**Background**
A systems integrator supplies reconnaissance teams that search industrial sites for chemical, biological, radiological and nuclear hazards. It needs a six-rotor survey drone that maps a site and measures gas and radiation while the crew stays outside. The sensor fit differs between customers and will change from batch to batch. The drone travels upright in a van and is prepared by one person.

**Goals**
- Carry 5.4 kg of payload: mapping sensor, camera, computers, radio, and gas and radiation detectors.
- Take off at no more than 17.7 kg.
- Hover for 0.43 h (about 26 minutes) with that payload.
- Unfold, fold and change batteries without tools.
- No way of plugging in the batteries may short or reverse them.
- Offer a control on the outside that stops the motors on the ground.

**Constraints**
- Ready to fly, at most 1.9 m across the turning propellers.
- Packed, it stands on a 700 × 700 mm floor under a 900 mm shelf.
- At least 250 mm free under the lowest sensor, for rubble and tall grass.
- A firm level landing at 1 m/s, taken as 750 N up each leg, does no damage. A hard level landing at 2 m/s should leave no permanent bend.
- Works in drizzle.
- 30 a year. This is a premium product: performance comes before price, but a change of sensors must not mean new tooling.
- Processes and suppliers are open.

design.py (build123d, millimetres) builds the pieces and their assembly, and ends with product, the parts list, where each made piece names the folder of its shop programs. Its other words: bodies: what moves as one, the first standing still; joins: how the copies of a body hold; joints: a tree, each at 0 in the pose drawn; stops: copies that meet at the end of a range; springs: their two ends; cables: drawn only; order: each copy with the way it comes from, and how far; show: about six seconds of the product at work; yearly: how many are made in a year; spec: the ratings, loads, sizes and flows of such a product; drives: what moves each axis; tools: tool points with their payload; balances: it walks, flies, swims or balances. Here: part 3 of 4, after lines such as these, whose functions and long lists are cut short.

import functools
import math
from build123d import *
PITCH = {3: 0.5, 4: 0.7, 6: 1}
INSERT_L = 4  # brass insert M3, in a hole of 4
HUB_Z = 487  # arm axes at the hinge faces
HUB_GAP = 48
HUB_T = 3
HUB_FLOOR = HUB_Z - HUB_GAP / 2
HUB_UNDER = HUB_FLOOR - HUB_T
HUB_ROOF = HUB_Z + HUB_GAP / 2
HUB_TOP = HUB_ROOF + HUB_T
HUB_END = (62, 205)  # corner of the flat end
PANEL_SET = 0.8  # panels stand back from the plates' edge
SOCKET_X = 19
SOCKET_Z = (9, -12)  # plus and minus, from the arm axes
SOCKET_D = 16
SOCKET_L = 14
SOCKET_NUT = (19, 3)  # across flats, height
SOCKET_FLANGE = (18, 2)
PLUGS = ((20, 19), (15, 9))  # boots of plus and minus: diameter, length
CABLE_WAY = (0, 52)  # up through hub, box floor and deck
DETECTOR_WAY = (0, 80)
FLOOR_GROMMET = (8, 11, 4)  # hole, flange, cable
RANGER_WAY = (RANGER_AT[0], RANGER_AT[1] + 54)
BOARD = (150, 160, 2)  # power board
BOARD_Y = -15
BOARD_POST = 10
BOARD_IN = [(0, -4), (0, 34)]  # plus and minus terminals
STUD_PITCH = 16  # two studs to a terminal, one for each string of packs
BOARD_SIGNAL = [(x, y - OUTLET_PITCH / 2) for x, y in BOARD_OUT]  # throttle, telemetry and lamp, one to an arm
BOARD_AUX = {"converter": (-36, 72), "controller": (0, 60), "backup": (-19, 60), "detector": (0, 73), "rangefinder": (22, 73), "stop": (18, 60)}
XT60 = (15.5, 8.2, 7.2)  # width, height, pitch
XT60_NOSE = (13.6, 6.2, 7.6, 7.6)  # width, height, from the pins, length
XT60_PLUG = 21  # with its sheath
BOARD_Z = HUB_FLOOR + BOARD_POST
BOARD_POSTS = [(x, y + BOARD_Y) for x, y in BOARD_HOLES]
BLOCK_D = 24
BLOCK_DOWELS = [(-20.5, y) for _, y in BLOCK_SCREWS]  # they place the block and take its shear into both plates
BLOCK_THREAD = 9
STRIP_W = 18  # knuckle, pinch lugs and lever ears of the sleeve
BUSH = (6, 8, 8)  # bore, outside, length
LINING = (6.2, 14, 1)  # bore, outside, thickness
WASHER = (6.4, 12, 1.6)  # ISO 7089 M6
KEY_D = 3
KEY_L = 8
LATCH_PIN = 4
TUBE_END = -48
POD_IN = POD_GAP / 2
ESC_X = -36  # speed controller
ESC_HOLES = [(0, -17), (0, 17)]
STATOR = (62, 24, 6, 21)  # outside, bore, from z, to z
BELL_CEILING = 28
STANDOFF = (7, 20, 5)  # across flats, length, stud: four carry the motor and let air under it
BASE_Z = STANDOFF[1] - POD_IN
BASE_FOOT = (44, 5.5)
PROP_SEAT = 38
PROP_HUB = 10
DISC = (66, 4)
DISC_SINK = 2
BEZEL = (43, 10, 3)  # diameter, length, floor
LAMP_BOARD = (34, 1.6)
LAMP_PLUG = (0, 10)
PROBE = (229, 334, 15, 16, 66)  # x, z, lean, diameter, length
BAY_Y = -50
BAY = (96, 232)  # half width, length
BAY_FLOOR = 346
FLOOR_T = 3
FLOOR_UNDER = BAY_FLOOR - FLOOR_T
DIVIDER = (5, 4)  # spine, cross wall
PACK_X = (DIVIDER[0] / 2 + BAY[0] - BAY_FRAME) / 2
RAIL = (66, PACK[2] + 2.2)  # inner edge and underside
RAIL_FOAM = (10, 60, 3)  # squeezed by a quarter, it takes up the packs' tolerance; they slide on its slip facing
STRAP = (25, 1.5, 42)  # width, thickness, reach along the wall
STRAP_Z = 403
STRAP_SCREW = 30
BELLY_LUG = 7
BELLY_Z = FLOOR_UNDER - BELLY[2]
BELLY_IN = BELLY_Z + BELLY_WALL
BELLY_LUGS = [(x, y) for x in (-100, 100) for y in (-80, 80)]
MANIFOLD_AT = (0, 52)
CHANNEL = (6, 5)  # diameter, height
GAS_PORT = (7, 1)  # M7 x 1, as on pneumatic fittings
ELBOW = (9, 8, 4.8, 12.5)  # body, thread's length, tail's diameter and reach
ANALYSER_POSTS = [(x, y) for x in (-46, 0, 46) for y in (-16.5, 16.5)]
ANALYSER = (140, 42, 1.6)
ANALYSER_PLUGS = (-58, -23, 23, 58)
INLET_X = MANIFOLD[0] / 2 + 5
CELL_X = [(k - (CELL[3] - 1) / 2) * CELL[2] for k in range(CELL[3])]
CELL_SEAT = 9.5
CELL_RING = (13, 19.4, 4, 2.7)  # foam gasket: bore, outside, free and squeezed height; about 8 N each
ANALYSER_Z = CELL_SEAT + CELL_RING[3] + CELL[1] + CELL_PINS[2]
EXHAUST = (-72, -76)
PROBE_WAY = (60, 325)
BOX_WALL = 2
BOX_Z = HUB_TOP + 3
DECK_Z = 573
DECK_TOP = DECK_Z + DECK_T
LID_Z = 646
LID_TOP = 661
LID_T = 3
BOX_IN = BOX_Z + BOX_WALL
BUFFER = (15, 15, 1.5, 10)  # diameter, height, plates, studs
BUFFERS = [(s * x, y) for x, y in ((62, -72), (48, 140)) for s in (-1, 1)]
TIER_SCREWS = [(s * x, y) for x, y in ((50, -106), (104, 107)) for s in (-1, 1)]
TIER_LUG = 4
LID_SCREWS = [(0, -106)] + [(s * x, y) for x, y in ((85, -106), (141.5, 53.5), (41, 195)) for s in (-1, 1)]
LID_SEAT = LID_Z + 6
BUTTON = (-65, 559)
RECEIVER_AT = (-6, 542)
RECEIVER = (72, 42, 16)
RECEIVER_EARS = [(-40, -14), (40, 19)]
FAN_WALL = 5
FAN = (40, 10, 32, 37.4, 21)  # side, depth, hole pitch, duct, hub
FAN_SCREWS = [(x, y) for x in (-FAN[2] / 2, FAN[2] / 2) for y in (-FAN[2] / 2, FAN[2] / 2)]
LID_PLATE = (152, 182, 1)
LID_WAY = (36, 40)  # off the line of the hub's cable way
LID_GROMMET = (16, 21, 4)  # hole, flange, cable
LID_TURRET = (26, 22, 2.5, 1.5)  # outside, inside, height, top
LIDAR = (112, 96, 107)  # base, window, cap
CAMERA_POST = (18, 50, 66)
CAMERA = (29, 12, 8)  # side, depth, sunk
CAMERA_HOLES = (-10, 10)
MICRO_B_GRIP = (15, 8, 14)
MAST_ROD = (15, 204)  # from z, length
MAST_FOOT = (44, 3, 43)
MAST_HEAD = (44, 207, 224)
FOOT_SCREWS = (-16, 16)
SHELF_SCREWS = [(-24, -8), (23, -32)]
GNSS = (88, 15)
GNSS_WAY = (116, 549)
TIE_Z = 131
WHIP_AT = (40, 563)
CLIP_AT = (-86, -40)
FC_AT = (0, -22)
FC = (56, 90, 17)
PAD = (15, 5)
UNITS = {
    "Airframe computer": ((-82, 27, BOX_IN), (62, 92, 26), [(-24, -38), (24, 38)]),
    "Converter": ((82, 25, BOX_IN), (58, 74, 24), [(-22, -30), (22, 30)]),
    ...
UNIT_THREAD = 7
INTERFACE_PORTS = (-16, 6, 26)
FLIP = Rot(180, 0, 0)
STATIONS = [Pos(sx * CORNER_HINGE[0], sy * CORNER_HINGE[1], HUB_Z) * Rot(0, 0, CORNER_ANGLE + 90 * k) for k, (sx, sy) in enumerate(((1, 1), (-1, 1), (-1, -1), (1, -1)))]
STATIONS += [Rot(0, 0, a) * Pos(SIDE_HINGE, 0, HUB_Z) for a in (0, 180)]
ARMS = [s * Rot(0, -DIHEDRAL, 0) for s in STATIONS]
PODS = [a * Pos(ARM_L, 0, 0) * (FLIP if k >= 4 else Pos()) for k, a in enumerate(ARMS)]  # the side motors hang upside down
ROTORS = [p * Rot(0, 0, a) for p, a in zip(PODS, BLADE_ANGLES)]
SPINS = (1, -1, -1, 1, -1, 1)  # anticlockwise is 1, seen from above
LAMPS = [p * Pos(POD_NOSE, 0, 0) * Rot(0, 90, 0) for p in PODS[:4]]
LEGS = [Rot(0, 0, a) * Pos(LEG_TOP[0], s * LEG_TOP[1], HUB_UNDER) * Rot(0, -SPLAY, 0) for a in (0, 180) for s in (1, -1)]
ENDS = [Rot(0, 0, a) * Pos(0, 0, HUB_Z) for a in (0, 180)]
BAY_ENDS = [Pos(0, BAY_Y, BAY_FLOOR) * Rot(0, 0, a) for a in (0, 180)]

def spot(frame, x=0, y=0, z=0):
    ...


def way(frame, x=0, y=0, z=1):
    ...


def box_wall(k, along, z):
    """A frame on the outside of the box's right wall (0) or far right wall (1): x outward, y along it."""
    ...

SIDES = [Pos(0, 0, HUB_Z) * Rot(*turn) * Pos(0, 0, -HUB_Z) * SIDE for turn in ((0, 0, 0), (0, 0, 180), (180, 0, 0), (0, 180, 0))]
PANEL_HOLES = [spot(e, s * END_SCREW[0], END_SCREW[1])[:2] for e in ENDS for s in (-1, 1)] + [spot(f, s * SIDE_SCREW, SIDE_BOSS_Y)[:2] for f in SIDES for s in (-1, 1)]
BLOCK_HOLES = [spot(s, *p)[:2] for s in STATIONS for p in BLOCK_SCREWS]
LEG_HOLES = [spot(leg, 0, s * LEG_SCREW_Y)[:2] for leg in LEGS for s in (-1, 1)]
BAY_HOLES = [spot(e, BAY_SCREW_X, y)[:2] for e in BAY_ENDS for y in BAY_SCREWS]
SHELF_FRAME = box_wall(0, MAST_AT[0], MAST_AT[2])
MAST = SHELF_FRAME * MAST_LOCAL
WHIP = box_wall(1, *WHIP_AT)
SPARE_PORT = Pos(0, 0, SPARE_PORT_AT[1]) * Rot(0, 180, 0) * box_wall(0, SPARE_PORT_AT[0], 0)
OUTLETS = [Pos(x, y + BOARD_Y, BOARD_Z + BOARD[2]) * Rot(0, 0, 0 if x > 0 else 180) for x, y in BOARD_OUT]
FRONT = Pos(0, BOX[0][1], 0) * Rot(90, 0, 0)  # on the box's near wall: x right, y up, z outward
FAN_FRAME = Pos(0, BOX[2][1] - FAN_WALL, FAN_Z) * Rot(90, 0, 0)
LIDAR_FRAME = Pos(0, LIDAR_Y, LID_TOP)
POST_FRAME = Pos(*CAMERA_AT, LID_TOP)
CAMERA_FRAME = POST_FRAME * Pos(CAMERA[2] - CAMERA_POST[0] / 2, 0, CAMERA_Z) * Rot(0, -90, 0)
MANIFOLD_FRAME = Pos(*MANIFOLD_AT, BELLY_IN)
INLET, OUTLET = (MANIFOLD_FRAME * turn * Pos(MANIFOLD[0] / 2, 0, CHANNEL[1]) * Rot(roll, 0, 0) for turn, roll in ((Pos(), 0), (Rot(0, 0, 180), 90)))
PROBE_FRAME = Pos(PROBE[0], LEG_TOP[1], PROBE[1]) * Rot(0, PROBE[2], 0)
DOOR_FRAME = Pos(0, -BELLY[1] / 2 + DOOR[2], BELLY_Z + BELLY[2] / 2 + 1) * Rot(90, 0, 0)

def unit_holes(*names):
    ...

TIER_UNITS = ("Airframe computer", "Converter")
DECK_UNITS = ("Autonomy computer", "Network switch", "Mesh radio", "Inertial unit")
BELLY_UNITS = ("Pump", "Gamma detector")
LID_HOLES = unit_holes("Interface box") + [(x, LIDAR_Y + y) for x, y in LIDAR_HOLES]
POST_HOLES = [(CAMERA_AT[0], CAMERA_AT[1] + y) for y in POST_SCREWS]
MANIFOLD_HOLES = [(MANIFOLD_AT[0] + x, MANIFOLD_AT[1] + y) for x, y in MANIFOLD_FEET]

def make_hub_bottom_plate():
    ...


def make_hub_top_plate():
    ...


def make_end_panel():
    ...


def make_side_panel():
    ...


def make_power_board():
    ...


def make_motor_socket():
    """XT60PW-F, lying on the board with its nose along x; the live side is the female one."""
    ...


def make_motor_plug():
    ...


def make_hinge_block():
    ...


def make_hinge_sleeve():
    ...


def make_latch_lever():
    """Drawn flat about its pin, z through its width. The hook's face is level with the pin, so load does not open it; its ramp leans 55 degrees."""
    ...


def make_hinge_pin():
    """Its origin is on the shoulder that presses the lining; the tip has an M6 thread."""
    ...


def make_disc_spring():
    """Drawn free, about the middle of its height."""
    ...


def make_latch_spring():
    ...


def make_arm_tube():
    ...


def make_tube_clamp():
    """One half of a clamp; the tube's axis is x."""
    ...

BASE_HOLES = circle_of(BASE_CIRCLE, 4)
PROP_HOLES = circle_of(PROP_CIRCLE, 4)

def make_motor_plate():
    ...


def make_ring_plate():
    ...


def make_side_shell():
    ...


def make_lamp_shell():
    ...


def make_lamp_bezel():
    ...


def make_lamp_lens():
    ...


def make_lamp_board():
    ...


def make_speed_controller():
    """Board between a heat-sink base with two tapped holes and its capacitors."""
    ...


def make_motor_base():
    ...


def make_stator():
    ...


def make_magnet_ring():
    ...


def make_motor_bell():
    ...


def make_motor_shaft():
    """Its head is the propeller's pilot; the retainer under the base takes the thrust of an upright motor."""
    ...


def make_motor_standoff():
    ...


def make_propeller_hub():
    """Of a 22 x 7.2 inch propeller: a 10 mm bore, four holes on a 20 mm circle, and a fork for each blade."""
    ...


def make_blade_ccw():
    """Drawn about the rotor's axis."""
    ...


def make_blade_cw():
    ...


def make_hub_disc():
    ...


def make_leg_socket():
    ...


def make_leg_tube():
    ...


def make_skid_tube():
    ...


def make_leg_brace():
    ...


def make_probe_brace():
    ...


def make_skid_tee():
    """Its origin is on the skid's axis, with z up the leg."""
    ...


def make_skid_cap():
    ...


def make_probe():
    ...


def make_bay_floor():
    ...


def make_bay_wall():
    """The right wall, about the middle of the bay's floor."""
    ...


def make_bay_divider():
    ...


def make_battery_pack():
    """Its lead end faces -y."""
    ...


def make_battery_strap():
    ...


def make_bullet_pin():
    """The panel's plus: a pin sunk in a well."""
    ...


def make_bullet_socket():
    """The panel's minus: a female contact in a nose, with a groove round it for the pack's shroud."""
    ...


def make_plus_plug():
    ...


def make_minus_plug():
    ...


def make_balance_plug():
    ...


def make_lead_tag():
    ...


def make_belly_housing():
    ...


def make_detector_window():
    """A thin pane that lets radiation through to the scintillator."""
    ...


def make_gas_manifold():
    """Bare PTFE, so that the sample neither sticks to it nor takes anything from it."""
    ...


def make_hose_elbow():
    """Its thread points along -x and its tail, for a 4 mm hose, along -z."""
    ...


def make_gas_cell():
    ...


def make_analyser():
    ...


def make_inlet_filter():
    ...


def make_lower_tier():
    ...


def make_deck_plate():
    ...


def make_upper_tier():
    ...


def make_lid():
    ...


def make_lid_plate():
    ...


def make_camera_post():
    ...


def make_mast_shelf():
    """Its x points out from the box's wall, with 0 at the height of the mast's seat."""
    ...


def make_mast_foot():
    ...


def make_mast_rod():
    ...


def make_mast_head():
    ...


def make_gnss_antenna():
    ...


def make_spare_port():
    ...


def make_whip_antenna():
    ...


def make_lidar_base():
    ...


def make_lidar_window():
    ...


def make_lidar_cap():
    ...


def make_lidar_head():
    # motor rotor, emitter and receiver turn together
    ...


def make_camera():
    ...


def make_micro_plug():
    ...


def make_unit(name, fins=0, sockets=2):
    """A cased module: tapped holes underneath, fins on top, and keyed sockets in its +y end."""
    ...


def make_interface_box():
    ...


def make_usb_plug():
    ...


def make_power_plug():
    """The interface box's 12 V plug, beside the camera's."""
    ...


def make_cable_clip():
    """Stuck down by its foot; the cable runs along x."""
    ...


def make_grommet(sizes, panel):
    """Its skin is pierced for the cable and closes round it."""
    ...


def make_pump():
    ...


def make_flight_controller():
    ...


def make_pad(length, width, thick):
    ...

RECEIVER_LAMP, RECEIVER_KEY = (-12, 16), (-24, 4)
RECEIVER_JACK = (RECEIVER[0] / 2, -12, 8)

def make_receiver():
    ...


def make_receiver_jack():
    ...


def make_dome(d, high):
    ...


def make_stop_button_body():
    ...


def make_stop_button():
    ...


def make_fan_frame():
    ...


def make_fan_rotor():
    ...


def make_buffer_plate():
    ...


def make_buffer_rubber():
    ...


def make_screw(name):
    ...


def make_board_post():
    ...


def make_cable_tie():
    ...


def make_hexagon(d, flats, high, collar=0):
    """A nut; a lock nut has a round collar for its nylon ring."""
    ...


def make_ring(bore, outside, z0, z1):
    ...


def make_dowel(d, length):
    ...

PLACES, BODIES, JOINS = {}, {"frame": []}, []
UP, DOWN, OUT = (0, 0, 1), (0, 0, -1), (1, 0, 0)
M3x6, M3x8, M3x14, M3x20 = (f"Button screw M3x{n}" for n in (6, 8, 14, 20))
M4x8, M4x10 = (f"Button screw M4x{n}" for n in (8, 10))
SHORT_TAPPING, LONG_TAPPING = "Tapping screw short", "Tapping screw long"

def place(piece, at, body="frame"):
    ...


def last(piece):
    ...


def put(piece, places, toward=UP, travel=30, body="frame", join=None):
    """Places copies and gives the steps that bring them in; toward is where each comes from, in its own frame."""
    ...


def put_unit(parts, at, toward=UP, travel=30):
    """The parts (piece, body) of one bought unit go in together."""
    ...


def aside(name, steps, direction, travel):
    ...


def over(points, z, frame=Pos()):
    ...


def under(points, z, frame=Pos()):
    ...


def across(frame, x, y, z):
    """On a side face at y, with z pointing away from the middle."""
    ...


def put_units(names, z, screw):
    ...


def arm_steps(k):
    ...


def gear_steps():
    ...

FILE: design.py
def hub_steps():
    steps = put("Hub bottom plate", Pos(0, 0, HUB_UNDER))
    for station in STATIONS:
        block, z = put("Hinge block", station), HUB_GAP / 2 + HUB_T - KEY_L
        block += put("Block dowel", over(BLOCK_DOWELS, z, station) + under(BLOCK_DOWELS, -z, station), travel=12, join=(last("Hinge block"), "press"))
        steps += aside(last("Hinge block"), block, UP, 30)
    steps += put(M4x10, under(BLOCK_HOLES, HUB_UNDER))
    for end in ENDS:
        panel = put("End panel", end)
        for contact, z in zip(("Bullet pin", "Bullet socket"), SOCKET_Z):
            sockets = [across(end, x, HUB_END[1] - PANEL_SET, z) for x in (-SOCKET_X, SOCKET_X)]
            panel += put(contact, sockets) + put("Socket nut", [at * Pos(0, 0, -SOCKET_L) * FLIP for at in sockets], travel=12)
        steps += aside(last("End panel"), panel, UP, 60)
    steps += put("Side panel", SIDES[:2], UP, 60) + put("Side panel", SIDES[2:], DOWN, 60) + put(LONG_TAPPING, under(PANEL_HOLES, HUB_UNDER))
    steps += put("Leg socket", LEGS, DOWN) + put(M4x10, over(LEG_HOLES, HUB_FLOOR))
    steps += put("Rangefinder", Pos(*UNITS["Rangefinder"][0]) * FLIP * Rot(0, 0, 180)) + put(M3x8, over(unit_holes("Rangefinder"), HUB_FLOOR))
    steps += put("Board post", over(BOARD_POSTS, HUB_FLOOR)) + put(M3x8, under(BOARD_POSTS, HUB_UNDER))
    bay = put("Bay floor", Pos(0, 0, FLOOR_UNDER)) + put("Floor grommet", Pos(*DETECTOR_WAY, BAY_FLOOR), travel=10) + put("Bay divider", BAY_ENDS[0])
    for end in BAY_ENDS:
        bay += put("Bay wall", end, OUT)
        bay += put("Rail foam", under([(RAIL[0] + RAIL_FOAM[0] / 2, s * BAY[1] / 4) for s in (-1, 1)], RAIL[1], end), travel=10, join=(last("Bay wall"), "glue"))
    bay += put("Bay screw", under(BAY_HOLES, FLOOR_UNDER))
    steps += aside("bay", bay, DOWN, 130) + put("Bay screw", over(BAY_HOLES, HUB_FLOOR)) + gear_steps()
    board = put("Power board", Pos(0, BOARD_Y, BOARD_Z)) + put("Motor socket", OUTLETS, travel=10, join=("Power board-1", "solder"))
    steps += aside("power board", board, UP, 50) + put(M3x6, over(BOARD_POSTS, BOARD_Z + BOARD[2]))
    top = put("Hub top plate", Pos(0, 0, HUB_ROOF))
    for at in over(BUFFERS, HUB_TOP):
        foot, rubber, head = place("Isolator plate", at), place("Isolator rubber", at), place("Isolator plate", at * Pos(0, 0, BUFFER[1]) * FLIP)
        top.append({"put": [foot, rubber, head], "from": UP, "travel": 30})
        JOINS.extend([rubber, plate, "glue"] for plate in (foot, head))  # vulcanised together by their maker
    top += put("Lock nut M4", under(BUFFERS, HUB_ROOF))
    return steps + aside("hub top", top, UP, 40) + put(M4x10, over(BLOCK_HOLES, HUB_TOP)) + put(LONG_TAPPING, over(PANEL_HOLES, HUB_TOP))


def box_steps():
    tier = put("Lower tier", Pos())
    tier += put("Insert", over(TIER_SCREWS, DECK_Z), join=("Lower tier-1", "press"))  # knurled inserts are melted in
    tier += put("Mast shelf", SHELF_FRAME, OUT) + put(LONG_TAPPING, [SHELF_FRAME * Pos(-BOX_WALL, y, z) * Rot(0, -90, 0) for y, z in SHELF_SCREWS], travel=15)
    tier += put("Mast foot", MAST) + put(SHORT_TAPPING, over([(0, y) for y in FOOT_SCREWS], MAST_FOOT[1], MAST))
    tier += put("Whip antenna", WHIP, OUT) + put("Antenna nut", WHIP * Pos(-BOX_WALL, 0, 0) * Rot(0, -90, 0), travel=12)
    tier += put_unit([("Stop button body", "frame"), ("Stop button", "stop button")], FRONT * Pos(*BUTTON)) + put("Stop button nut", FRONT * Pos(*BUTTON, -BOX_WALL) * FLIP, travel=23)
    receiver = FRONT * Pos(*RECEIVER_AT)
    parts = [place("Receiver", receiver), place("Receiver lamp", receiver * Pos(*RECEIVER_LAMP, RECEIVER[2])), place("Receiver key", receiver * Pos(*RECEIVER_KEY, RECEIVER[2])),
             place("Receiver jack", receiver * Pos(*RECEIVER_JACK))]
    tier += [{"put": parts, "from": way(FRONT), "travel": 20}] + put(SHORT_TAPPING, over(RECEIVER_EARS, 3, receiver))
    tier += put_units(TIER_UNITS, BOX_Z, M3x8)
    tier += put("Gel pad", over([(FC_AT[0] + x, FC_AT[1] + y) for x in (-18, 18) for y in (-34, 34)], BOX_IN), join=("Lower tier-1", "glue"))
    tier += put("Flight controller", Pos(*FC_AT, BOX_IN + PAD[1]), travel=60)
    JOINS.extend(["Flight controller-1", f"Gel pad-{n}", "glue"] for n in (1, 2, 3, 4))
    steps = aside("lower tier", tier, UP, 40) + put("Lock nut M4", over(BUFFERS, HUB_TOP + BUFFER[1] + 3))
    steps += aside("deck", put("Deck plate", Pos(0, 0, DECK_Z)) + put_units(DECK_UNITS, DECK_Z, M3x6), UP, 20)
    tier = put("Upper tier", Pos())
    tier += put("Insert", over(LID_SCREWS, LID_Z), join=("Upper tier-1", "press")) + put_unit([("Fan frame", "frame"), ("Fan rotor", "fan")], FAN_FRAME)
    tier += put(M3x20, under(FAN_SCREWS, -FAN_WALL, FAN_FRAME)) + put("Lock nut M3", over(FAN_SCREWS, FAN[1], FAN_FRAME))
    tier += put("Spare port", SPARE_PORT, OUT) + put("Spare port nut", SPARE_PORT * Pos(-BOX_WALL, 0, 0) * Rot(0, -90, 0), travel=8)
    steps += aside("upper tier", tier, UP, 80) + put("Box screw", over(TIER_SCREWS, DECK_TOP + TIER_LUG))
    lid = put("Lid", Pos()) + put("Lid plate", Pos(0, 0, LID_TOP - LID_PLATE[2])) + put("Interface box", Pos(*UNITS["Interface box"][0]))
    lid += put_unit([("Lidar base", "frame"), ("Lidar window", "frame"), ("Lidar cap", "frame"), ("Lidar head", "lidar head")], LIDAR_FRAME) + put(M3x8, under(LID_HOLES, LID_TOP - LID_T))
    post = put("Camera post", POST_FRAME) + put("Camera", CAMERA_FRAME) + put(M3x14, under([(0, y) for y in CAMERA_HOLES], CAMERA[2] - CAMERA_POST[0], CAMERA_FRAME))
    post += put("Camera micro plug", CAMERA_FRAME, DOWN, 20, join=("Camera-1", "press"))
    lid += aside("camera", post, UP, 20) + put(LONG_TAPPING, under(POST_HOLES, LID_TOP - LID_T))
    for plug, at in (("Camera plug", USB_FRAME), ("Power plug", POWER_FRAME)):
        lid += put(plug, at, (0, -1, 0), 15, join=("Interface box-1", "press"))  # plugs are held by their contact springs
    lid += put("Lid grommet", Pos(*LID_WAY, LID_TOP + LID_TURRET[2]), travel=10) + put("Cable clip", Pos(*CLIP_AT, LID_TOP), travel=10, join=("Lid-1", "glue"))
    steps += aside("lid", lid, UP, 20) + put("Box screw", over(LID_SCREWS, LID_SEAT))
    steps += put("Mast rod", MAST * Pos(0, 0, MAST_ROD[0]), join=("Mast foot-1", "glue"))
    steps += put("Cable tie", MAST * Pos(0, 0, TIE_Z), UP, 100, join=("Mast rod-1", "tie")) + put("Mast head", MAST, join=("Mast rod-1", "glue"))
    puck = MAST * Pos(0, 0, MAST_HEAD[2])
    JOINS.append(["GNSS antenna-1", "Mast head-1", "glue"])
    return steps + [{"put": [place("GNSS antenna", puck), place("GNSS lamp", puck * Rot(0, 0, 5) * Pos(GNSS[0] / 2, 0, GNSS[1] / 2) * Rot(0, 90, 0))], "from": way(MAST), "travel": 30}]


def detector_steps():
    belly = put("Belly housing", Pos()) + put("Detector window", DOOR_FRAME, join=("Belly housing-1", "glue"))
    manifold = put("Gas manifold", MANIFOLD_FRAME) + put("Hose elbow", [INLET, OUTLET], OUT, 15)
    belly += aside("manifold", manifold, UP, 60) + put(LONG_TAPPING, under(MANIFOLD_HOLES, BELLY_Z))
    cells = [(x, 0) for x in CELL_X]
    belly += put("Cell seal", over(cells, CELL_SEAT + CELL_RING[3] / 2, MANIFOLD_FRAME)) + put("Gas cell", over(cells, CELL_SEAT + CELL_RING[3], MANIFOLD_FRAME))
    belly += put("Analyser", MANIFOLD_FRAME * Pos(0, 0, ANALYSER_Z))
    belly += put(SHORT_TAPPING, over(ANALYSER_POSTS, ANALYSER_Z + ANALYSER[2], MANIFOLD_FRAME))
    belly += put_units(BELLY_UNITS, BELLY_Z, M3x8) + put("Inlet filter", Pos(INLET_X, MANIFOLD_AT[1], BELLY_Z), DOWN, join=("Hose elbow-1", "press"))
    steps = aside("detector", belly, DOWN, 60) + put("Pinch screw", under(BELLY_LUGS, FLOOR_UNDER - BELLY_LUG)) + put("Lock nut M4", over(BELLY_LUGS, BAY_FLOOR), travel=10)
    return steps + put("Radiation probe", PROBE_FRAME, UP, 50, join=("Probe brace-1", "glue"))  # silicone, cut to take it out


def battery_steps():
    steps = []
    for k, bay in enumerate(BAY_ENDS):
        mouth, end = bay * Pos(0, -BAY[1] / 2, STRAP_Z - BAY_FLOOR), ENDS[1 - k]
        steps += put("Battery pack", [bay * Pos(x, -DIVIDER[1] / 2, 0) for x in (-PACK_X, PACK_X)], (0, -1, 0), 130) + put("Battery strap", mouth, (0, -1, 0), 50)  # two halves that lap and pull apart
        steps += put(SHORT_TAPPING, [mouth * Pos(s * (BAY[0] + STRAP[1]), STRAP_SCREW, 0) * Rot(0, s * 90, 0) for s in (-1, 1)], travel=10)
        for n, x in enumerate((-SOCKET_X, SOCKET_X)):
            for plug, contact, z in zip(("Plus plug", "Minus plug"), ("Bullet pin", "Bullet socket"), SOCKET_Z):
                steps += put(plug, across(end, x, HUB_END[1] - PANEL_SET + SOCKET_FLANGE[1], z), join=(f"{contact}-{2 * (1 - k) + n + 1}", "press"))  # sprung contact
        steps += put("Balance plug", BALANCE[k], DOWN) + (put("Lead tag", [bay * at for at in TAGS], (-1, 0, 0)) if k == 0 else [])
    return steps


def propeller_steps(k):
    spun, rotor = ROTORS[k], f"rotor {k + 1}"
    upright = spun * Pos(0, 0, PROP_SEAT + PROP_HUB / 2) * (FLIP if k >= 4 else Pos())
    blades = [place("Blade CCW" if SPINS[k] > 0 else "Blade CW", upright * Rot(0, 0, 180 * n), f"blade {2 * k + n + 1}") for n in (0, 1)]
    steps = [{"put": [place("Propeller hub", upright, rotor), *blades], "from": way(spun), "travel": 30}]
    steps += put("Hub disc", spun * Pos(0, 0, PROP_SEAT + PROP_HUB), body=rotor)
    return steps + put("Propeller screw", over(PROP_HOLES, PROP_SEAT + PROP_HUB + DISC[1] - DISC_SINK, spun), body=rotor)


USB_FRAME, POWER_FRAME = (Pos(*UNITS["Interface box"][0]) * Pos(x, -UNITS["Interface box"][1][1] / 2, 21) for x in INTERFACE_PORTS[:2])
BALANCE = [[BAY_ENDS[0] * Pos(x, -BAY[1] / 2 - 17, -3) * Rot(0, -24, 0) for x in (-PACK_X, PACK_X + 4)],
           [BAY_ENDS[1] * Pos(x, -BAY[1] / 2 - 16, 12) * Rot(-80, 0, 0) for x in (-PACK_X, PACK_X)]]
TAGS = [Pos(-12, -186, 113) * Rot(0, -16, 0), Pos(24, -188, 118) * Rot(0, -14, 0) * Rot(0, 0, 180)]
ORDER = hub_steps() + [s for k in range(6) for s in arm_steps(k)] + box_steps() + detector_steps() + battery_steps() + [s for k in range(6) for s in propeller_steps(k)]


def copies(piece, shape):
    return [at * shape for at in PLACES[piece]]


# ================================================================ wiring
def lead(d, finish, *corners, bend=3.4):
    """A cable along a line of corners, each rounded to bend diameters. A corner is a point of the frame, or (body, point)."""
    stops = [(c[0], Vector(c[1])) if isinstance(c[0], str) else ("frame", Vector(c)) for c in corners]
    ways = [(b - a).normalized() for (_, a), (_, b) in zip(stops, stops[1:])]
    through = [(*stops[0], ways[0])]
    for (body, p), before, after in zip(stops[1:], ways, ways[1:]):
        run = bend * d * math.tan(math.acos(min(1, before.dot(after))) / 2)
        through += [(body, p - before * run, before), (body, p + after * run, after)] if run > 0.6 else [(body, p, (before + after).normalized())]
    through.append((*stops[-1], ways[-1]))
    return {"d": d, "finish": finish, "through": [[body, [round(c, 2) for c in p], [round(c, 4) for c in w]] for body, p, w in through]}


def port(name, across, out=-3):
    """A point in, or in front of, a module's socket."""
    (x, y, z), size, _ = UNITS[name]
    return (x + across, y + size[1] / 2 + out, z + size[2] / 2 + 1)


def on_board(point, up=0):
    return (point[0], point[1] + BOARD_Y, BOARD_Z + BOARD[2] + up)


RED_WIRE, BLACK_WIRE, WHITE_WIRE, BLUE_WIRE = "#dc3a32 rubber", "black rubber", "#d8d8d0 rubber", "#3858b8 rubber"
PAIR = ((RED_WIRE, -0.7), (BLACK_WIRE, 0.7))  # two cores side by side
CORNER_LOOP, SIDE_LOOP = [(110, 76), (126, 108)], [(112, -36), (142, -36)]  # in the hub, sleeved: they give the 25 mm that a folded arm takes
SERVICE_LOOPS = [[(sx * x, sy * y) for x, y in CORNER_LOOP] for sx, sy in ((1, 1), (-1, 1), (-1, -1), (1, -1))] + [[(s * x, s * y) for x, y in SIDE_LOOP] for s in (1, -1)]


def arm_leads(k):
    station, root, pod, arm = STATIONS[k], ARMS[k], PODS[k], f"arm {k + 1}"
    flip, leads = 1 if k < 4 else -1, []
    for d, finish, y, z, lift in ((4, RED_WIRE, -5, -3, -10), (4, BLACK_WIRE, 5, -3, -5), (3, WHITE_WIRE, 0, 4, 0)):
        start = [spot(OUTLETS[k], XT60_NOSE[2] + XT60_PLUG + out, math.copysign(XT60[2] / 2, -y), XT60[1] / 2) for out in (-1, 15)] if y else [on_board(BOARD_SIGNAL[k], up) for up in (0, 22)]
        loop = [(*p, HUB_Z + lift + (0 if k < 4 else 16)) for p in SERVICE_LOOPS[k]]
        leads.append(lead(d, finish, *start, *loop, spot(station, -48, y, z), spot(station, -BLOCK_D - 2, y, z), (arm, spot(root, 45, y, z)),
                          (arm, spot(pod, TUBE_END + 2, flip * y, -5 if y else 0)), (arm, spot(pod, ESC_X + (0 if y else 3), flip * 1.3 * y, -POD_IN + (8.6 if y else 10))), bend=3.1))
    leads += [lead(2.5, BLACK_WIRE, (arm, spot(pod, ESC_X + 8, y, 8.6 - POD_IN)), (arm, spot(pod, ESC_X + 8, y, -6)), (arm, spot(pod, -24, y, STATOR[2] - 2.5))) for y in (-6.4, 0, 6.4)]
    if k < 4:
        lamp = LAMPS[k]
        for finish, z in PAIR:
            corners = [spot(pod, ESC_X + 9, 11 - z, 8.6 - POD_IN), spot(pod, -18, 25, z - 5), spot(pod, 16, 25, z - 4), spot(pod, 31, 0, z), spot(lamp, -z, 0, 14),
                       spot(lamp, -z, LAMP_PLUG[1], 14), spot(lamp, -z, LAMP_PLUG[1], BEZEL[2] + LAMP_BOARD[1])]
            leads.append(lead(1.2, finish, *[(arm, p) for p in corners]))
    return leads


def battery_leads(k):
    end, bay, face = Rot(0, 0, 180 * k), BAY_ENDS[k], -BAY[1] / 2 + 4
    plus, minus, front = HUB_Z + SOCKET_Z[0], HUB_Z + SOCKET_Z[1], -HUB_END[1] + PANEL_SET - SOCKET_FLANGE[1]
    inside = -HUB_END[1] + PANEL_SET + SOCKET_L + 6
    leads = []
    for n, s in enumerate((-1, 1)):
        tag = Pos(0, BAY_Y, BAY_FLOOR) * TAGS[n]
        leads.append(lead(7, RED_WIRE, spot(end, s * SOCKET_X, front - PLUGS[0][1] + 3, plus), spot(end * tag, z=22), spot(end * tag, z=-52), spot(bay, s * PACK_X + 18, face - 26, 76), spot(bay, s * PACK_X, face, 88), bend=3.1))
        leads.append(lead(7, BLACK_WIRE, spot(end, s * SOCKET_X, front - PLUGS[1][1] + 2, minus), spot(end, s * SOCKET_X - 6, front - 22, minus - 16), spot(end, s * 37 - 27, front - 14, 408), spot(bay, s * PACK_X - 16, face, 86), bend=3.1))
        plug = BALANCE[k][n]
        leads.append(lead(3, RED_WIRE, spot(bay, s * PACK_X - 9, face, 22), spot(plug, z=21 if k == 0 else 7), spot(plug)))
    for s in (-1, 1):  # the near packs' plus and the far packs' minus go to the board
        x, z, out = s * SOCKET_X, (plus, minus)[k], 2 * k - 1
        stud = (BOARD_IN[k][0] + s * STUD_PITCH / 2, BOARD_IN[k][1])
        over_board = [(x, -100, plus), (x, -60, plus)] if k == 0 else [(x, 150, minus), (s * 32, 100, plus - 4), (s * 32, 50, plus - 4)]
        leads.append(lead(7, (RED_WIRE, BLACK_WIRE)[k], (x, -out * inside, z), *over_board, on_board(stud), bend=3.05))
    x = SOCKET_X * (2 * k - 1)  # a link from a near minus to a far plus puts two packs in series
    return leads + [lead(7, BLACK_WIRE, (x, inside, minus), (x, inside + 25, minus), (2.1 * x, -105, plus + 6), (2.1 * x, 105, plus + 6), (x, -inside - 30, plus), (x, -inside, plus), bend=3.05)]

def box_leads():
    low, high, fc = BOX_IN + 38, DECK_TOP + 56, BOX_IN + PAD[1] + FC[2] - 3
    x, y = CABLE_WAY
    fc_y = FC_AT[1] + 37.5
    computer, switch = "Autonomy computer", "Network switch"
    gnss, camera = box_wall(0, *GNSS_WAY), UNITS["Interface box"][0]
    tie, jack = spot(MAST, 0, -4.8, TIE_Z), FRONT * Pos(*RECEIVER_AT) * Pos(*RECEIVER_JACK)
    return [
        lead(4, RED_WIRE, on_board(BOARD_AUX["converter"]), (-14, y + 2, HUB_Z + 8), (-8, y + 6, BOX_IN + 14), port("Converter", -39, 26), port("Converter", -18, 20), port("Converter", -18)),
        lead(3, RED_WIRE, port("Converter", 18), port("Converter", 18, 42), port("Airframe computer", -18, 31), port("Airframe computer", -18)),
        lead(4, RED_WIRE, port("Converter", 0), port("Converter", 0, 34), (x + 10, y + 12, low - 6), (x + 10, y + 12, DECK_TOP + 24), port(computer, 27, 14), port(computer, 27)),
        lead(3, WHITE_WIRE, on_board(BOARD_AUX["controller"]), (0, 45, low + 4), (6.5, fc_y, low + 4), (6.5, fc_y, fc)),
        lead(2, RED_WIRE, on_board(BOARD_AUX["backup"]), (-12, 45, HUB_Z + 16), (-7, 44, low + 2), (-6.5, fc_y, low + 2), (-6.5, fc_y, fc)),
        lead(2, BLACK_WIRE, on_board(BOARD_AUX["stop"]), (10, 44, HUB_Z + 16), (4, 42, low + 10), (-42, 30, low + 10), (-42, -55, BUTTON[1]), spot(FRONT, *BUTTON, -40), spot(FRONT, *BUTTON, -22)),
        lead(2.5, BLACK_WIRE, spot(FRONT, *RECEIVER_AT), spot(FRONT, *RECEIVER_AT, -16), (34, -70, low), (34, -10, low + 4), (19.5, fc_y - 11, low + 4), (19.5, fc_y - 11, fc)),
        lead(2.5, WHITE_WIRE, port("Airframe computer", 18), port("Airframe computer", 18, 16), (-34, 70, low), (-19.5, fc_y, low), (-19.5, fc_y, fc)),
        lead(3, BLUE_WIRE, port("Airframe computer", 0), port("Airframe computer", 0, 22), (-58, 122, low - 8), (-58, 122, DECK_TOP + 11), port(switch, -6.5, 24), port(switch, -6.5)),
        lead(3, BLUE_WIRE, port(switch, 19.5), port(switch, 19.5, 18), (-36, 79, DECK_TOP + 18), port(computer, -27, 22), port(computer, -27)),
        lead(3, BLUE_WIRE, port(switch, 6.5), port(switch, 6.5, 32), port("Mesh radio", -9, 32), port("Mesh radio", -9)),
        lead(2, BLACK_WIRE, port("Mesh radio", 9), port("Mesh radio", 9, 20), (60, 122, DECK_TOP + 10), (60, 122, WHIP_AT[1] - 12), spot(WHIP, -42, 0, -8), spot(WHIP, -22), spot(WHIP, -10)),
        lead(2.5, BLACK_WIRE, port("Inertial unit", 0), port("Inertial unit", 0, 14), (-30, 169, DECK_TOP + 16), (-30, 100, DECK_TOP + 24), port(computer, -9, 30), port(computer, -9)),
        *[lead(1.2, finish, spot(FAN_FRAME, FAN[0] / 2, d, 5), spot(FAN_FRAME, FAN[0] / 2 + 9, d, 9), (26, 100, DECK_TOP + 30 + d), port(computer, 12 + d, 20), port(computer, 12 + d)) for finish, d in PAIR],
        lead(4, BLACK_WIRE, port(computer, 9), port(computer, 9, 16), (*LID_WAY, high - 6), (*LID_WAY, camera[2] + 22), port("Interface box", 18, 12), port("Interface box", 18)),
        lead(4, BLACK_WIRE, spot(LIDAR_FRAME, 0, -LIDAR[1] / 2 + 2, 13), (0, 60, LID_TOP + 13), port("Interface box", -18, 20), port("Interface box", -18)),
        lead(3.5, BLACK_WIRE, spot(POWER_FRAME, 15, -5), spot(POWER_FRAME, 24, -5), (74, -92, LID_TOP + 6), (66, 22, LID_TOP + 6), port("Interface box", 0, 26), port("Interface box", 0)),
        lead(4, BLUE_WIRE, spot(USB_FRAME, -26, -5.5), (-106, -88, LID_TOP + 15), (CLIP_AT[0] - 22, CLIP_AT[1], LID_TOP + 4), (-44, CLIP_AT[1], LID_TOP + 4), (-39, -2, LID_TOP + 16),
             spot(CAMERA_FRAME, 0, 0, -28), spot(CAMERA_FRAME, 0, 0, 1 - MICRO_B_GRIP[2]), bend=3.05),
        lead(2, BLACK_WIRE, spot(SPARE_PORT, -8), spot(SPARE_PORT, -18), (-70, -80, DECK_TOP + 16), (-UNITS[computer][1][0] / 2, -80, DECK_TOP + 16)),
        lead(3, BLACK_WIRE, spot(jack, 9), spot(jack, 19), spot(jack, 20, -11, -1)),  # the receiver's aerial
        lead(4, BLACK_WIRE, spot(MAST, -8, -24, MAST_HEAD[2] + 1), spot(MAST, -7, -24, MAST_HEAD[2] - 26), spot(MAST, 0, -4.8, TIE_Z + 14), tie),
        lead(4, WHITE_WIRE, tie, spot(MAST, 0, -4.8, TIE_Z - 14), spot(MAST, 16, 0, TIE_Z - 45), spot(gnss, 44, -6, 58), spot(gnss, 30, 0, 0), spot(gnss, -22, 0, 0), (60, 0, low + 4), (19.5, fc_y, low + 6), (19.5, fc_y, fc)),
    ]


def belly_leads():
    deck, (x, y) = BELLY_IN + ANALYSER_Z + 6.6, MANIFOLD_AT
    pump, ranger = Pos(*UNITS["Pump"][0]), Pos(*UNITS["Rangefinder"][0])
    return [
        lead(4, BLACK_WIRE, on_board(BOARD_AUX["detector"]), on_board(BOARD_AUX["detector"], 17), (0, 87, BOARD_Z + 19), (*DETECTOR_WAY, HUB_UNDER - 6), (*DETECTOR_WAY, FLOOR_UNDER - 8), (10, y + ANALYSER[1] / 2, deck - 6), bend=3.05),
        *[lead(1.2, finish, (x + ANALYSER_PLUGS[0] + d, y - 11, deck - 2), (x + ANALYSER_PLUGS[0] + d, y - 28, deck - 2), spot(pump, d, 22, 24), spot(pump, d, 10, 24)) for finish, d in PAIR],
        lead(2.5, BLACK_WIRE, (x + ANALYSER_PLUGS[2], y - 11, deck - 2), (x + ANALYSER_PLUGS[2], y - 26, deck - 2), port("Gamma detector", -9, 16), port("Gamma detector", -9)),
        lead(3.5, BLACK_WIRE, spot(PROBE_FRAME, z=PROBE[4] / 2 + 12), spot(PROBE_FRAME, z=PROBE[4] / 2 + 28), (205, 116, 394), (172, 124, 368), (118, 128, 351), (PROBE_WAY[0], 128, PROBE_WAY[1]), (PROBE_WAY[0], 88, PROBE_WAY[1]), (PROBE_WAY[0], y + ANALYSER[1] / 2, deck - 6)),
        lead(2.5, BLACK_WIRE, on_board(BOARD_AUX["rangefinder"]), on_board(BOARD_AUX["rangefinder"], 28), (*RANGER_WAY, HUB_ROOF - 10), (*RANGER_WAY, HUB_UNDER - 20),
             spot(ranger, 7, 56, -66), spot(ranger, 0, 30, -62), spot(ranger, 0, 30, -15), spot(ranger, 0, 10, -15)),
        lead(5.5, "clear rubber", spot(MANIFOLD_FRAME, -INLET_X, 1 - ELBOW[3], CHANNEL[1]), spot(MANIFOLD_FRAME, -INLET_X, -ELBOW[3] - 7, CHANNEL[1]), spot(pump, 0, 36.5, 9), spot(pump, 0, 30, 9), bend=3.05),
        lead(5.5, "clear rubber", spot(pump, 0, -30, 9), spot(pump, 0, -43, 9), (*EXHAUST, BELLY_Z), bend=3.05),
    ]


# Rails and their loads; a lead of several cores is drawn as one
# 44.4 V, 45 A in hover and 206 A for 5 s (225 A at 40 V): two strings, each a near and a far pack in series, so no mix of the keyed bullet plugs (the isolator)
#   can short or reverse a pack. 8 AWG leads go to the power board's studs, then one XT60 pair and one transistor to each 60 A speed controller (34 A),
#   and three phase wires to each stator. The controllers report their current by telemetry. No brakes or encoders.
# 5 V 2 A twice (1 A used), from two converters with a fuse and a lead each, for nothing but the flight controller, and through it receiver and GNSS antenna.
# 12 V 1.5 A (0.6 A used) from a third fused converter, with a resettable fuse to each lead: four lamps (in each corner arm's signal lead); rangefinder;
#   analyser, and through it pump, gamma detector and probe.
# 12 V 10 A from the fused converter (5.5 A used): airframe computer; autonomy computer, and through it fan, switch, radio, inertial unit and interface box (lidar with its motor, camera).
# Stop button: normally open. Pressed, it turns off the six transistors, which cuts the drives' power, and the flight controller reads it and disarms until it is armed anew.
#   In the air the flight controller blocks it and the pilot stops the motors by radio, so a broken or shorted lead stops nothing.
CABLES = [c for k in range(6) for c in arm_leads(k)] + battery_leads(0) + battery_leads(1) + box_leads() + belly_leads()


SCREWS = {
    **{name: "ISO7380 " + name.split()[-1] for name in (M3x6, M3x8, M3x14, M3x20, M4x8, M4x10)},
    SHORT_TAPPING: "TAPPING 2.9x9.5", LONG_TAPPING: "TAPPING 2.9x13", "Bay screw": "TAPPING 3.5x16",
    "Clamp bolt": "ISO4762 M3x55", "Pinch screw": "ISO4762 M4x16", "Socket screw": "ISO4762 M4x12", "Brace screw": "ISO4762 M4x25",
    "Tee screw": "ISO4762 M3x20", "Floor bolt": "ISO4762 M4x20", "Box screw": "ISO4762 M3x10", "Propeller screw": "ISO4762 M3x20",
}

if __name__ == "__main__":
    assembly = Compound(children=[
        *copies("Hub bottom plate", make_hub_bottom_plate()),  # Hub bottom plate
        *copies("Hub top plate", make_hub_top_plate()),  # Hub top plate
        *copies("End panel", make_end_panel()),  # End panel
        *copies("Side panel", make_side_panel()),  # Side panel
        *copies("Power board", make_power_board()),  # Power board
        *copies("Board post", make_board_post()),  # Board post
        *copies("Motor socket", make_motor_socket()),  # Motor socket
        *copies("Motor plug", make_motor_plug()),  # Motor plug
        *copies("Bullet pin", make_bullet_pin()),  # Bullet pin
        *copies("Bullet socket", make_bullet_socket()),  # Bullet socket
        *copies("Socket nut", make_hexagon(SOCKET_D, *SOCKET_NUT)),  # Socket nut
        *copies("Hinge block", make_hinge_block()),  # Hinge block
        *copies("Block dowel", make_dowel(KEY_D, KEY_L)),  # Block dowel
        *copies("Hinge sleeve", make_hinge_sleeve()),  # Hinge sleeve
        *copies("Hinge bush", make_ring(*BUSH[:2], -BUSH[2], 0)),  # Hinge bush
        *copies("Hinge pin", make_hinge_pin()),  # Hinge pin
        *copies("Hinge lining", make_ring(*LINING[:2], 0, LINING[2])),  # Hinge lining
        *copies("Hinge washer", make_ring(*WASHER[:2], 0, WASHER[2])),  # Hinge washer
        *copies("Disc spring", make_disc_spring()),  # Disc spring
        *copies("Latch lever", make_latch_lever()),  # Latch lever
        *copies("Latch pin", make_dowel(LATCH_PIN, STRIP_W)),  # Latch pin
        *copies("Latch spring", make_latch_spring()),  # Latch spring
        *copies("Arm tube", make_arm_tube()),  # Arm tube
        *copies("Tube clamp", make_tube_clamp()),  # Tube clamp
        *copies("Clamp dowel", make_dowel(KEY_D, KEY_L)),  # Clamp dowel
        *copies("Motor plate", make_motor_plate()),  # Motor plate
        *copies("Ring plate", make_ring_plate()),  # Ring plate
        *copies("Lamp shell", make_lamp_shell()),  # Lamp shell
        *copies("Side shell", make_side_shell()),  # Side shell
        *copies("Lamp bezel", make_lamp_bezel()),  # Lamp bezel
        *copies("Lamp board", make_lamp_board()),  # Lamp board
        *copies("Lamp lens", make_lamp_lens()),  # Lamp lens
        *copies("Speed controller", make_speed_controller()),  # Speed controller
        *copies("Motor base", make_motor_base()),  # Motor base
        *copies("Stator", make_stator()),  # Stator
        *copies("Magnet ring", make_magnet_ring()),  # Magnet ring
        *copies("Motor bell", make_motor_bell()),  # Motor bell
        *copies("Motor shaft", make_motor_shaft()),  # Motor shaft
        *copies("Motor standoff", make_motor_standoff()),  # Motor standoff
        *copies("Propeller hub", make_propeller_hub()),  # Propeller hub
        *copies("Blade CCW", make_blade_ccw()),  # Blade CCW
        *copies("Blade CW", make_blade_cw()),  # Blade CW
        *copies("Hub disc", make_hub_disc()),  # Hub disc
        *copies("Leg socket", make_leg_socket()),  # Leg socket
        *copies("Leg tube", make_leg_tube()),  # Leg tube
        *copies("Leg brace", make_leg_brace()),  # Leg brace
        *copies("Probe brace", make_probe_brace()),  # Probe brace
        *copies("Radiation probe", make_probe()),  # Radiation probe
        *copies("Skid tee", make_skid_tee()),  # Skid tee
        *copies("Skid tube", make_skid_tube()),  # Skid tube
        *copies("Skid cap", make_skid_cap()),  # Skid cap
        *copies("Bay floor", make_bay_floor()),  # Bay floor
        *copies("Floor grommet", make_grommet(FLOOR_GROMMET, FLOOR_T)),  # Floor grommet
        *copies("Bay wall", make_bay_wall()),  # Bay wall
        *copies("Rail foam", make_pad(*RAIL_FOAM)),  # Rail foam
        *copies("Bay divider", make_bay_divider()),  # Bay divider
        *copies("Battery pack", make_battery_pack()),  # Battery pack
        *copies("Battery strap", make_battery_strap()),  # Battery strap
        *copies("Plus plug", make_plus_plug()),  # Plus plug
        *copies("Minus plug", make_minus_plug()),  # Minus plug
        *copies("Lead tag", make_lead_tag()),  # Lead tag
        *copies("Cable tie", make_cable_tie()),  # Cable tie
        *copies("Balance plug", make_balance_plug()),  # Balance plug
        *copies("Rangefinder", make_unit("Rangefinder", sockets=1)),  # Rangefinder
        *copies("Belly housing", make_belly_housing()),  # Belly housing
        *copies("Detector window", make_detector_window()),  # Detector window
        *copies("Gas manifold", make_gas_manifold()),  # Gas manifold
        *copies("Hose elbow", make_hose_elbow()),  # Hose elbow
        *copies("Gas cell", make_gas_cell()),  # Gas cell
        *copies("Cell seal", make_ring(*CELL_RING[:2], -CELL_RING[2] / 2, CELL_RING[2] / 2)),  # Cell seal
        *copies("Analyser", make_analyser()),  # Analyser
        *copies("Pump", make_pump()),  # Pump
        *copies("Gamma detector", make_unit("Gamma detector")),  # Gamma detector
        *copies("Inlet filter", make_inlet_filter()),  # Inlet filter
        *copies("Isolator plate", make_buffer_plate()),  # Isolator plate
        *copies("Isolator rubber", make_buffer_rubber()),  # Isolator rubber
        *copies("Lower tier", make_lower_tier()),  # Lower tier
        *copies("Deck plate", make_deck_plate()),  # Deck plate
        *copies("Upper tier", make_upper_tier()),  # Upper tier
        *copies("Lid", make_lid()),  # Lid
        *copies("Lid plate", make_lid_plate()),  # Lid plate
        *copies("Lid grommet", make_grommet(LID_GROMMET, LID_TURRET[3])),  # Lid grommet
        *copies("Cable clip", make_cable_clip()),  # Cable clip
        *copies("Flight controller", make_flight_controller()),  # Flight controller
        *copies("Gel pad", make_pad(PAD[0], *PAD)),  # Gel pad
        *copies("Airframe computer", make_unit("Airframe computer", fins=8, sockets=3)),  # Airframe computer
        *copies("Converter", make_unit("Converter", fins=7, sockets=3)),  # Converter
        *copies("Autonomy computer", make_unit("Autonomy computer", fins=14, sockets=4)),  # Autonomy computer
        *copies("Network switch", make_unit("Network switch", sockets=4)),  # Network switch
        *copies("Mesh radio", make_unit("Mesh radio", fins=5)),  # Mesh radio
        *copies("Inertial unit", make_unit("Inertial unit", sockets=1)),  # Inertial unit
        *copies("Fan frame", make_fan_frame()),  # Fan frame
        *copies("Fan rotor", make_fan_rotor()),  # Fan rotor
        *copies("Receiver", make_receiver()),  # Receiver
        *copies("Receiver lamp", make_dome(8, 4)),  # Receiver lamp
        *copies("Receiver key", make_dome(12, 1.5)),  # Receiver key
        *copies("Receiver jack", make_receiver_jack()),  # Receiver jack
        *copies("Stop button body", make_stop_button_body()),  # Stop button body
        *copies("Stop button", make_stop_button()),  # Stop button
        *copies("Stop button nut", make_hexagon(12, 14, 3)),  # Stop button nut
        *copies("Whip antenna", make_whip_antenna()),  # Whip antenna
        *copies("Antenna nut", make_hexagon(6.35, 8, 2)),  # Antenna nut
        *copies("Spare port", make_spare_port()),  # Spare port
        *copies("Spare port nut", make_hexagon(6.35, 8, 2)),  # Spare port nut
        *copies("Interface box", make_interface_box()),  # Interface box
        *copies("Camera post", make_camera_post()),  # Camera post
        *copies("Camera", make_camera()),  # Camera
        *copies("Camera plug", make_usb_plug()),  # Camera plug
        *copies("Camera micro plug", make_micro_plug()),  # Camera micro plug
        *copies("Power plug", make_power_plug()),  # Power plug
        *copies("Lidar base", make_lidar_base()),  # Lidar base
        *copies("Lidar window", make_lidar_window()),  # Lidar window
        *copies("Lidar cap", make_lidar_cap()),  # Lidar cap
        *copies("Lidar head", make_lidar_head()),  # Lidar head
        *copies("Mast shelf", make_mast_shelf()),  # Mast shelf
        *copies("Mast foot", make_mast_foot()),  # Mast foot
        *copies("Mast rod", make_mast_rod()),  # Mast rod
        *copies("Mast head", make_mast_head()),  # Mast head
        *copies("GNSS antenna", make_gnss_antenna()),  # GNSS antenna
        *copies("GNSS lamp", make_dome(7, 2)),  # GNSS lamp
        *copies("Insert", make_ring(3, 4, -INSERT_L, 0)),  # Insert
        *copies("Lock nut M3", make_hexagon(3, 5.5, 2.4, 1.6)),  # Lock nut M3
        *copies("Lock nut M4", make_hexagon(4, 7, 3.2, 1.8)),  # Lock nut M4
        *copies("Lock nut M6", make_hexagon(6, 10, 5.2, 1.8)),  # Lock nut M6
        *copies("Button screw M3x6", make_screw(SCREWS["Button screw M3x6"])),  # Button screw M3x6
        *copies("Button screw M3x8", make_screw(SCREWS["Button screw M3x8"])),  # Button screw M3x8
        *copies("Button screw M3x14", make_screw(SCREWS["Button screw M3x14"])),  # Button screw M3x14
        *copies("Button screw M3x20", make_screw(SCREWS["Button screw M3x20"])),  # Button screw M3x20
        *copies("Button screw M4x8", make_screw(SCREWS["Button screw M4x8"])),  # Button screw M4x8
        *copies("Button screw M4x10", make_screw(SCREWS["Button screw M4x10"])),  # Button screw M4x10
        *copies("Tapping screw short", make_screw(SCREWS["Tapping screw short"])),  # Tapping screw short
        *copies("Tapping screw long", make_screw(SCREWS["Tapping screw long"])),  # Tapping screw long
        *copies("Bay screw", make_screw(SCREWS["Bay screw"])),  # Bay screw
        *copies("Clamp bolt", make_screw(SCREWS["Clamp bolt"])),  # Clamp bolt
        *copies("Pinch screw", make_screw(SCREWS["Pinch screw"])),  # Pinch screw
        *copies("Socket screw", make_screw(SCREWS["Socket screw"])),  # Socket screw
        *copies("Brace screw", make_screw(SCREWS["Brace screw"])),  # Brace screw
        *copies("Tee screw", make_screw(SCREWS["Tee screw"])),  # Tee screw
        *copies("Floor bolt", make_screw(SCREWS["Floor bolt"])),  # Floor bolt
        *copies("Box screw", make_screw(SCREWS["Box screw"])),  # Box screw
        *copies("Propeller screw", make_screw(SCREWS["Propeller screw"])),  # Propeller screw
    ])

# ================================================================ product
LAMINATE, ALLOY, NYLON = "phenolic laminate", "aluminium 6061-T6", "PA12"
CARBON, TUBE, ANODISED, RED = "#26272b plastic", "#3a3b42 anodised", "#1e1e24 anodised", "#c8302a anodised"
GREY, DARK, PALE, BLACK = "#878b98 plastic", "#34363c plastic", "#e8e8dc plastic", "#18181c plastic"
MADE = {
    **dict.fromkeys(("Hub bottom plate", "Hub top plate", "Ring plate", "Bay floor", "Deck plate"), (LAMINATE, CARBON)),
    **dict.fromkeys(("Hinge block", "Hinge sleeve", "Latch lever", "Tube clamp", "Leg socket"), (ALLOY, ANODISED)),
    **dict.fromkeys(("Leg tube", "Skid tube"), ("aluminium 7075-T6", TUBE)),
    **dict.fromkeys(("Motor plate", "Mast rod"), ("aluminium 7075-T6", ANODISED)),
    **dict.fromkeys(("Mast foot", "Mast head"), (ALLOY, RED)),
    **dict.fromkeys(("End panel", "Side panel", "Lamp shell", "Side shell", "Lower tier", "Upper tier"), (NYLON, GREY)),
    **dict.fromkeys(("Leg brace", "Probe brace", "Skid tee", "Bay divider", "Mast shelf"), (NYLON, DARK)),
    **dict.fromkeys(("Lid", "Camera post"), (NYLON, PALE)),
    "Arm tube": (ALLOY, TUBE),
    "Hub disc": (ALLOY, "#e6e6de anodised"),
    "Hinge pin": ("stainless steel 303", "stainless steel"),
    "Gas manifold": ("PTFE", "white plastic"),
    "Bay wall": (NYLON, "#62676e plastic"),
    "Belly housing": (NYLON, "#d6d0c4 plastic"),
    "Detector window": ("ASA", "#a59a80 plastic"),
    "Lid plate": ("aluminium 5052-H32", "aluminium"),
    "Lamp bezel": (ALLOY, "#d8703a anodised"),
    "Lamp lens": ("acrylic", "clear"),
    "Latch spring": ("stainless steel 304", "stainless steel"),
    "Power board": ("FR4", "green plastic"),
    "Lamp board": ("FR4", "white plastic"),
}


def thread(male, d, pitch, start, end):
    return {"male": male, "d": d, "pitch": pitch, "from": start, "to": end}


def tapped(points, depth=UNIT_THREAD):
    return [thread(False, 3, PITCH[3], (x, y, 0), (x, y, depth)) for x, y in points]


def bought(name, material, finish, grams, **more):
    return {"bought": name, "material": material, "finish": finish, "grams": grams, **more}


MOTOR = "brushless outrunner motor 6215, 24N28P, 170 rpm/V, 44 V, 1500 W peak, balanced, with preloaded bearings"  # 375 g
PROPELLER = "folding carbon propeller 22 x 7.2 inch with friction hinges, sold in pairs of both hands"
LIDAR_UNIT = "spinning lidar with its brushless scan motor, 32 channels, 12 V 16 W, sealed"
ISOLATOR = "rubber buffer mount 15 x 15 M4, two studs 10 mm"
STOP = "panel push button 12 mm, latching, red cap, normally open, 2 A"
RADIO = "control receiver module 900 MHz, 5 V 1 W, with lamp and bind key"
FAN_UNIT = "axial fan 40 x 40 x 10, 12 V, 11 m3/h"
PANEL_THREAD = [thread(True, SOCKET_D, 1, (0, 0, 0), (0, 0, -SOCKET_L - SOCKET_NUT[1] - 1))]
PORT_UNIT = "SMA bulkhead socket with nut and pigtail"
GNSS_UNIT = "RTK GNSS antenna with receiver, compass and status lamp, 5 V 1 W"
WHIP_UNIT = "whip antenna 2.4 GHz with SMA bulkhead and nut"
BOUGHT = {
    **{name: {"bought": size, "finish": "blackened steel"} for name, size in SCREWS.items()},
    "Lock nut M3": {"bought": "ISO10511 M3", "finish": "blackened steel"},
    "Lock nut M4": {"bought": "ISO10511 M4", "finish": "blackened steel"},
    "Lock nut M6": {"bought": "ISO7040 M6", "finish": "blackened steel"},
    "Insert": {"bought": "INSERT M3x4"},
    "Latch pin": {"bought": "ISO2338 4x18"},
    "Clamp dowel": {"bought": "ISO2338 3x8"},
    "Block dowel": {"bought": "ISO2338 3x8"},
    "Hinge washer": {"bought": "ISO7089 M6"},
    "Disc spring": bought("disc spring DIN 2093 A, 12.5 x 6.2 x 0.7, 660 N", "spring steel 51CrV4", "blackened steel", 0.51, flexible=True),
    "Hinge lining": bought("friction washer 6.2 x 14 x 1, moulded brake lining", "phenolic friction lining", "#4a4038 plastic", 0.25),
    "Floor grommet": bought("push-in rubber grommet, blind, for an 8 mm hole, 3 mm panel", "rubber", "black rubber", 0.6, flexible=True),
    "Lid grommet": bought("push-in rubber grommet, blind, for a 16 mm hole, 16 x 12, 1.5 mm panel", "rubber", "black rubber", 1.5, flexible=True),
    "Cable clip": bought("self-adhesive cable clip for 4 mm cable", "nylon", BLACK, 0.8),
    "Hose elbow": bought("hose barb elbow M7, hose 4 mm, PVDF", "PVDF", "white plastic", 1.4, threads=[thread(True, *GAS_PORT, (0, 0, 0), (-ELBOW[1], 0, 0))]),
    "Cell seal": bought("closed-cell FKM foam gasket for 4-series gas sensors, 4 thick", "FKM foam rubber", "black foam", 0.2),
    "Rail foam": bought("self-adhesive foam strip 10 x 3, faced with PTFE slip tape", "foam rubber", "black foam", 0.4),
    "Hinge bush": bought("plain sleeve bush 6 x 8 x 8, plastic", "filled pa6 with solid lubricant", "dark grey plastic", 0.28),
    "Board post": bought("hexagon standoff M3 x 10, female-female, 5.5 across flats, brass", "brass", "brass", 1.76, threads=[thread(False, 3, 0.5, (0, 0, z), (0, 0, 5)) for z in (0, BOARD_POST)]),
    "Motor base": bought(MOTOR, "aluminium, with two ball bearings", "#e6e6de anodised", 52, threads=[thread(False, 4, PITCH[4], (x, y, BASE_Z), (x, y, BASE_Z + BASE_FOOT[1])) for x, y in BASE_HOLES]),
    "Stator": bought(MOTOR, "electrical steel and varnished copper", "copper", 175),
    "Magnet ring": bought(MOTOR, "neodymium magnets in a steel ring", "nickel", 78),
    "Motor bell": bought(MOTOR, "aluminium", "#e6e6de anodised", 45, threads=[thread(False, 3, PITCH[3], (x, y, PROP_SEAT), (x, y, BELL_CEILING)) for x, y in PROP_HOLES]),
    "Motor shaft": bought(MOTOR, "stainless steel", "stainless steel", 25),
    "Motor standoff": bought("hexagon standoff M4 x 20, male-female, 7 across flats, aluminium", "aluminium", "aluminium", 2.2,
                             threads=[thread(False, 4, PITCH[4], (0, 0, 0), (0, 0, BLOCK_THREAD)), thread(True, 4, PITCH[4], (0, 0, STANDOFF[1]), (0, 0, sum(STANDOFF[1:])))]),
    "Speed controller": bought("brushless speed controller 60 A, 12S, opto-isolated input and telemetry, on a heat sink", "FR4 and aluminium", "#24402c plastic", 32, threads=tapped(ESC_HOLES, 5)),
    "Motor socket": bought("XT60PW-F board socket, 60 A peak", "gold-plated brass in nylon", "#e8c020 plastic", 4.5),
    "Motor plug": bought("XT60 plug with sheath, 60 A peak", "gold-plated brass in nylon", "#e8c020 plastic", 4),
    "Propeller hub": bought(PROPELLER, "aluminium", "#e6e6de anodised", 18),
    "Blade CCW": bought(PROPELLER, "carbon composite", "#6c6e74 plastic", 24),
    "Blade CW": bought(PROPELLER, "carbon composite", "#6c6e74 plastic", 24),
    "Skid cap": bought("rubber end cap for 22 mm tube", "rubber EPDM", "#34353b plastic", 10),
    "Battery pack": bought("lithium-ion flight battery pack 6S 22.2 V 12 Ah, 140 A, 180 A for 10 s, with pull loop, thermistor and a protection board that cuts only the charge", "lithium-ion cells in a sleeve", "#24262c plastic", 1300),
    "Battery strap": bought("hook-and-loop battery strap 25 mm with eyelets", "nylon webbing", BLACK, 8, flexible=True),
    "Bullet pin": bought("7 mm bullet connector, male, shrouded, 150 A, panel type M16 x 1, red", "gold-plated brass in nylon", "#dc3a32 plastic", 10, threads=PANEL_THREAD),
    "Bullet socket": bought("7 mm bullet connector, female, insulated, 150 A, panel type M16 x 1, black", "gold-plated brass in nylon", BLACK, 9, threads=PANEL_THREAD),
    "Socket nut": bought("nylon panel nut M16 x 1", "nylon", BLACK, 0.4, threads=[thread(False, SOCKET_D, 1, (0, 0, 0), (0, 0, SOCKET_NUT[1]))]),
    "Plus plug": bought("7 mm anti-spark bullet plug, female, insulated, 150 A, red boot", "gold-plated brass in nylon", "#dc3a32 plastic", 12),
    "Minus plug": bought("7 mm bullet plug, male, shrouded, 150 A, black boot", "gold-plated brass in nylon", BLACK, 12),
    "Balance plug": bought("balance plug, 7 way, in a grip shell", "nylon", "white plastic", 3),
    "Lead tag": bought("flag label for 8 mm cable", "PET", "white plastic", 0.5),
    "Cable tie": bought("small nylon cable tie, cut short", "nylon", BLACK, 0.2, flexible=True),
    "Flight controller": bought("flight controller with triple IMU, barometer and two supply inputs, 5 V 3 W", "ABS and aluminium", BLACK, 80),
    "Gel pad": bought("self-adhesive gel damping pad 15 x 15 x 5", "rubber", "#3a78c8 plastic", 1.2),
    **{name: bought(sold, "aluminium", finish, grams, threads=tapped(UNITS[name][2])) for name, (sold, finish, grams) in {
        "Airframe computer": ("single-board computer in a finned case, 12 V 8 W", BLACK, 130),
        "Converter": ("fused DC converter 48 V to 12 V, 10 A", "aluminium", 160),
        "Autonomy computer": ("embedded GPU computer, 12 V 30 W", "#404248 paint", 480),
        "Network switch": ("Ethernet switch, 4 ports, 12 V 2 W", BLACK, 45),
        "Mesh radio": ("mesh radio 2.4 GHz, 12 V 6 W", "aluminium", 70),
        "Inertial unit": ("inertial measurement unit, USB, 5 V 1 W", "#b02820 paint", 35),
        "Interface box": ("sensor interface box for lidar and camera, 12 V", "#202024 paint", 140),
        "Pump": ("micro diaphragm air pump 12 V 1 W, 1 l/min", BLACK, 45),
        "Gamma detector": ("CsI gamma spectrometer module, 5 V 0.3 W", "aluminium", 190),
        "Rangefinder": ("laser altimeter, 12 V 0.5 W", BLACK, 18)}.items()},
    "Gas cell": bought("electrochemical gas sensor, 4-series, 20 mm", "ABS", "#d8b428 plastic", 5),
    "Analyser": bought("six-channel gas sensor front-end module, 12 V 2 W", "FR4", "green plastic", 24),
    "Inlet filter": bought("push-on dust filter for a 4 mm hose barb", "TPE", "#b04030 plastic", 2),
    "Radiation probe": bought("Geiger-Mueller probe 16 mm, 5 V", "aluminium", "#303238 paint", 35),
    "Isolator plate": bought(ISOLATOR, "zinc steel", "zinc steel", 2.9, threads=[thread(True, 4, 0.7, (0, 0, 0), (0, 0, -10))]),
    "Isolator rubber": bought(ISOLATOR, "rubber, 55 shore a", "black", 2.4),
    "Fan frame": bought(FAN_UNIT, "pbt, glass-filled", "black plastic", 9.9),
    "Fan rotor": bought(FAN_UNIT, "pbt, glass-filled, on a steel ring magnet", "dark grey plastic", 6.8),
    "Receiver": bought(RADIO, "aluminium", "#222226 paint", 60),
    "Receiver lamp": bought(RADIO, "PC", "#2848f0 plastic", 0.2),
    "Receiver key": bought(RADIO, "PC", "#c8c8cc plastic", 0.2),
    "Receiver jack": bought(RADIO, "gold-plated brass", "brass", 2),
    "Stop button body": bought(STOP, "stainless steel 304", "stainless steel", 5, threads=[thread(True, 12, 0.75, (0, 0, 0), (0, 0, -12))]),
    "Stop button": bought(STOP, "PC", "#d82848 plastic", 0.8),
    "Stop button nut": bought(STOP, "nickel brass", "nickel", 1.1, threads=[thread(False, 12, 0.75, (0, 0, 0), (0, 0, 3))]),
    "Whip antenna": bought(WHIP_UNIT, "brass in TPE", BLACK, 9, threads=[thread(True, 6.35, 0.706, (0, 0, 0), (-10, 0, 0))]),
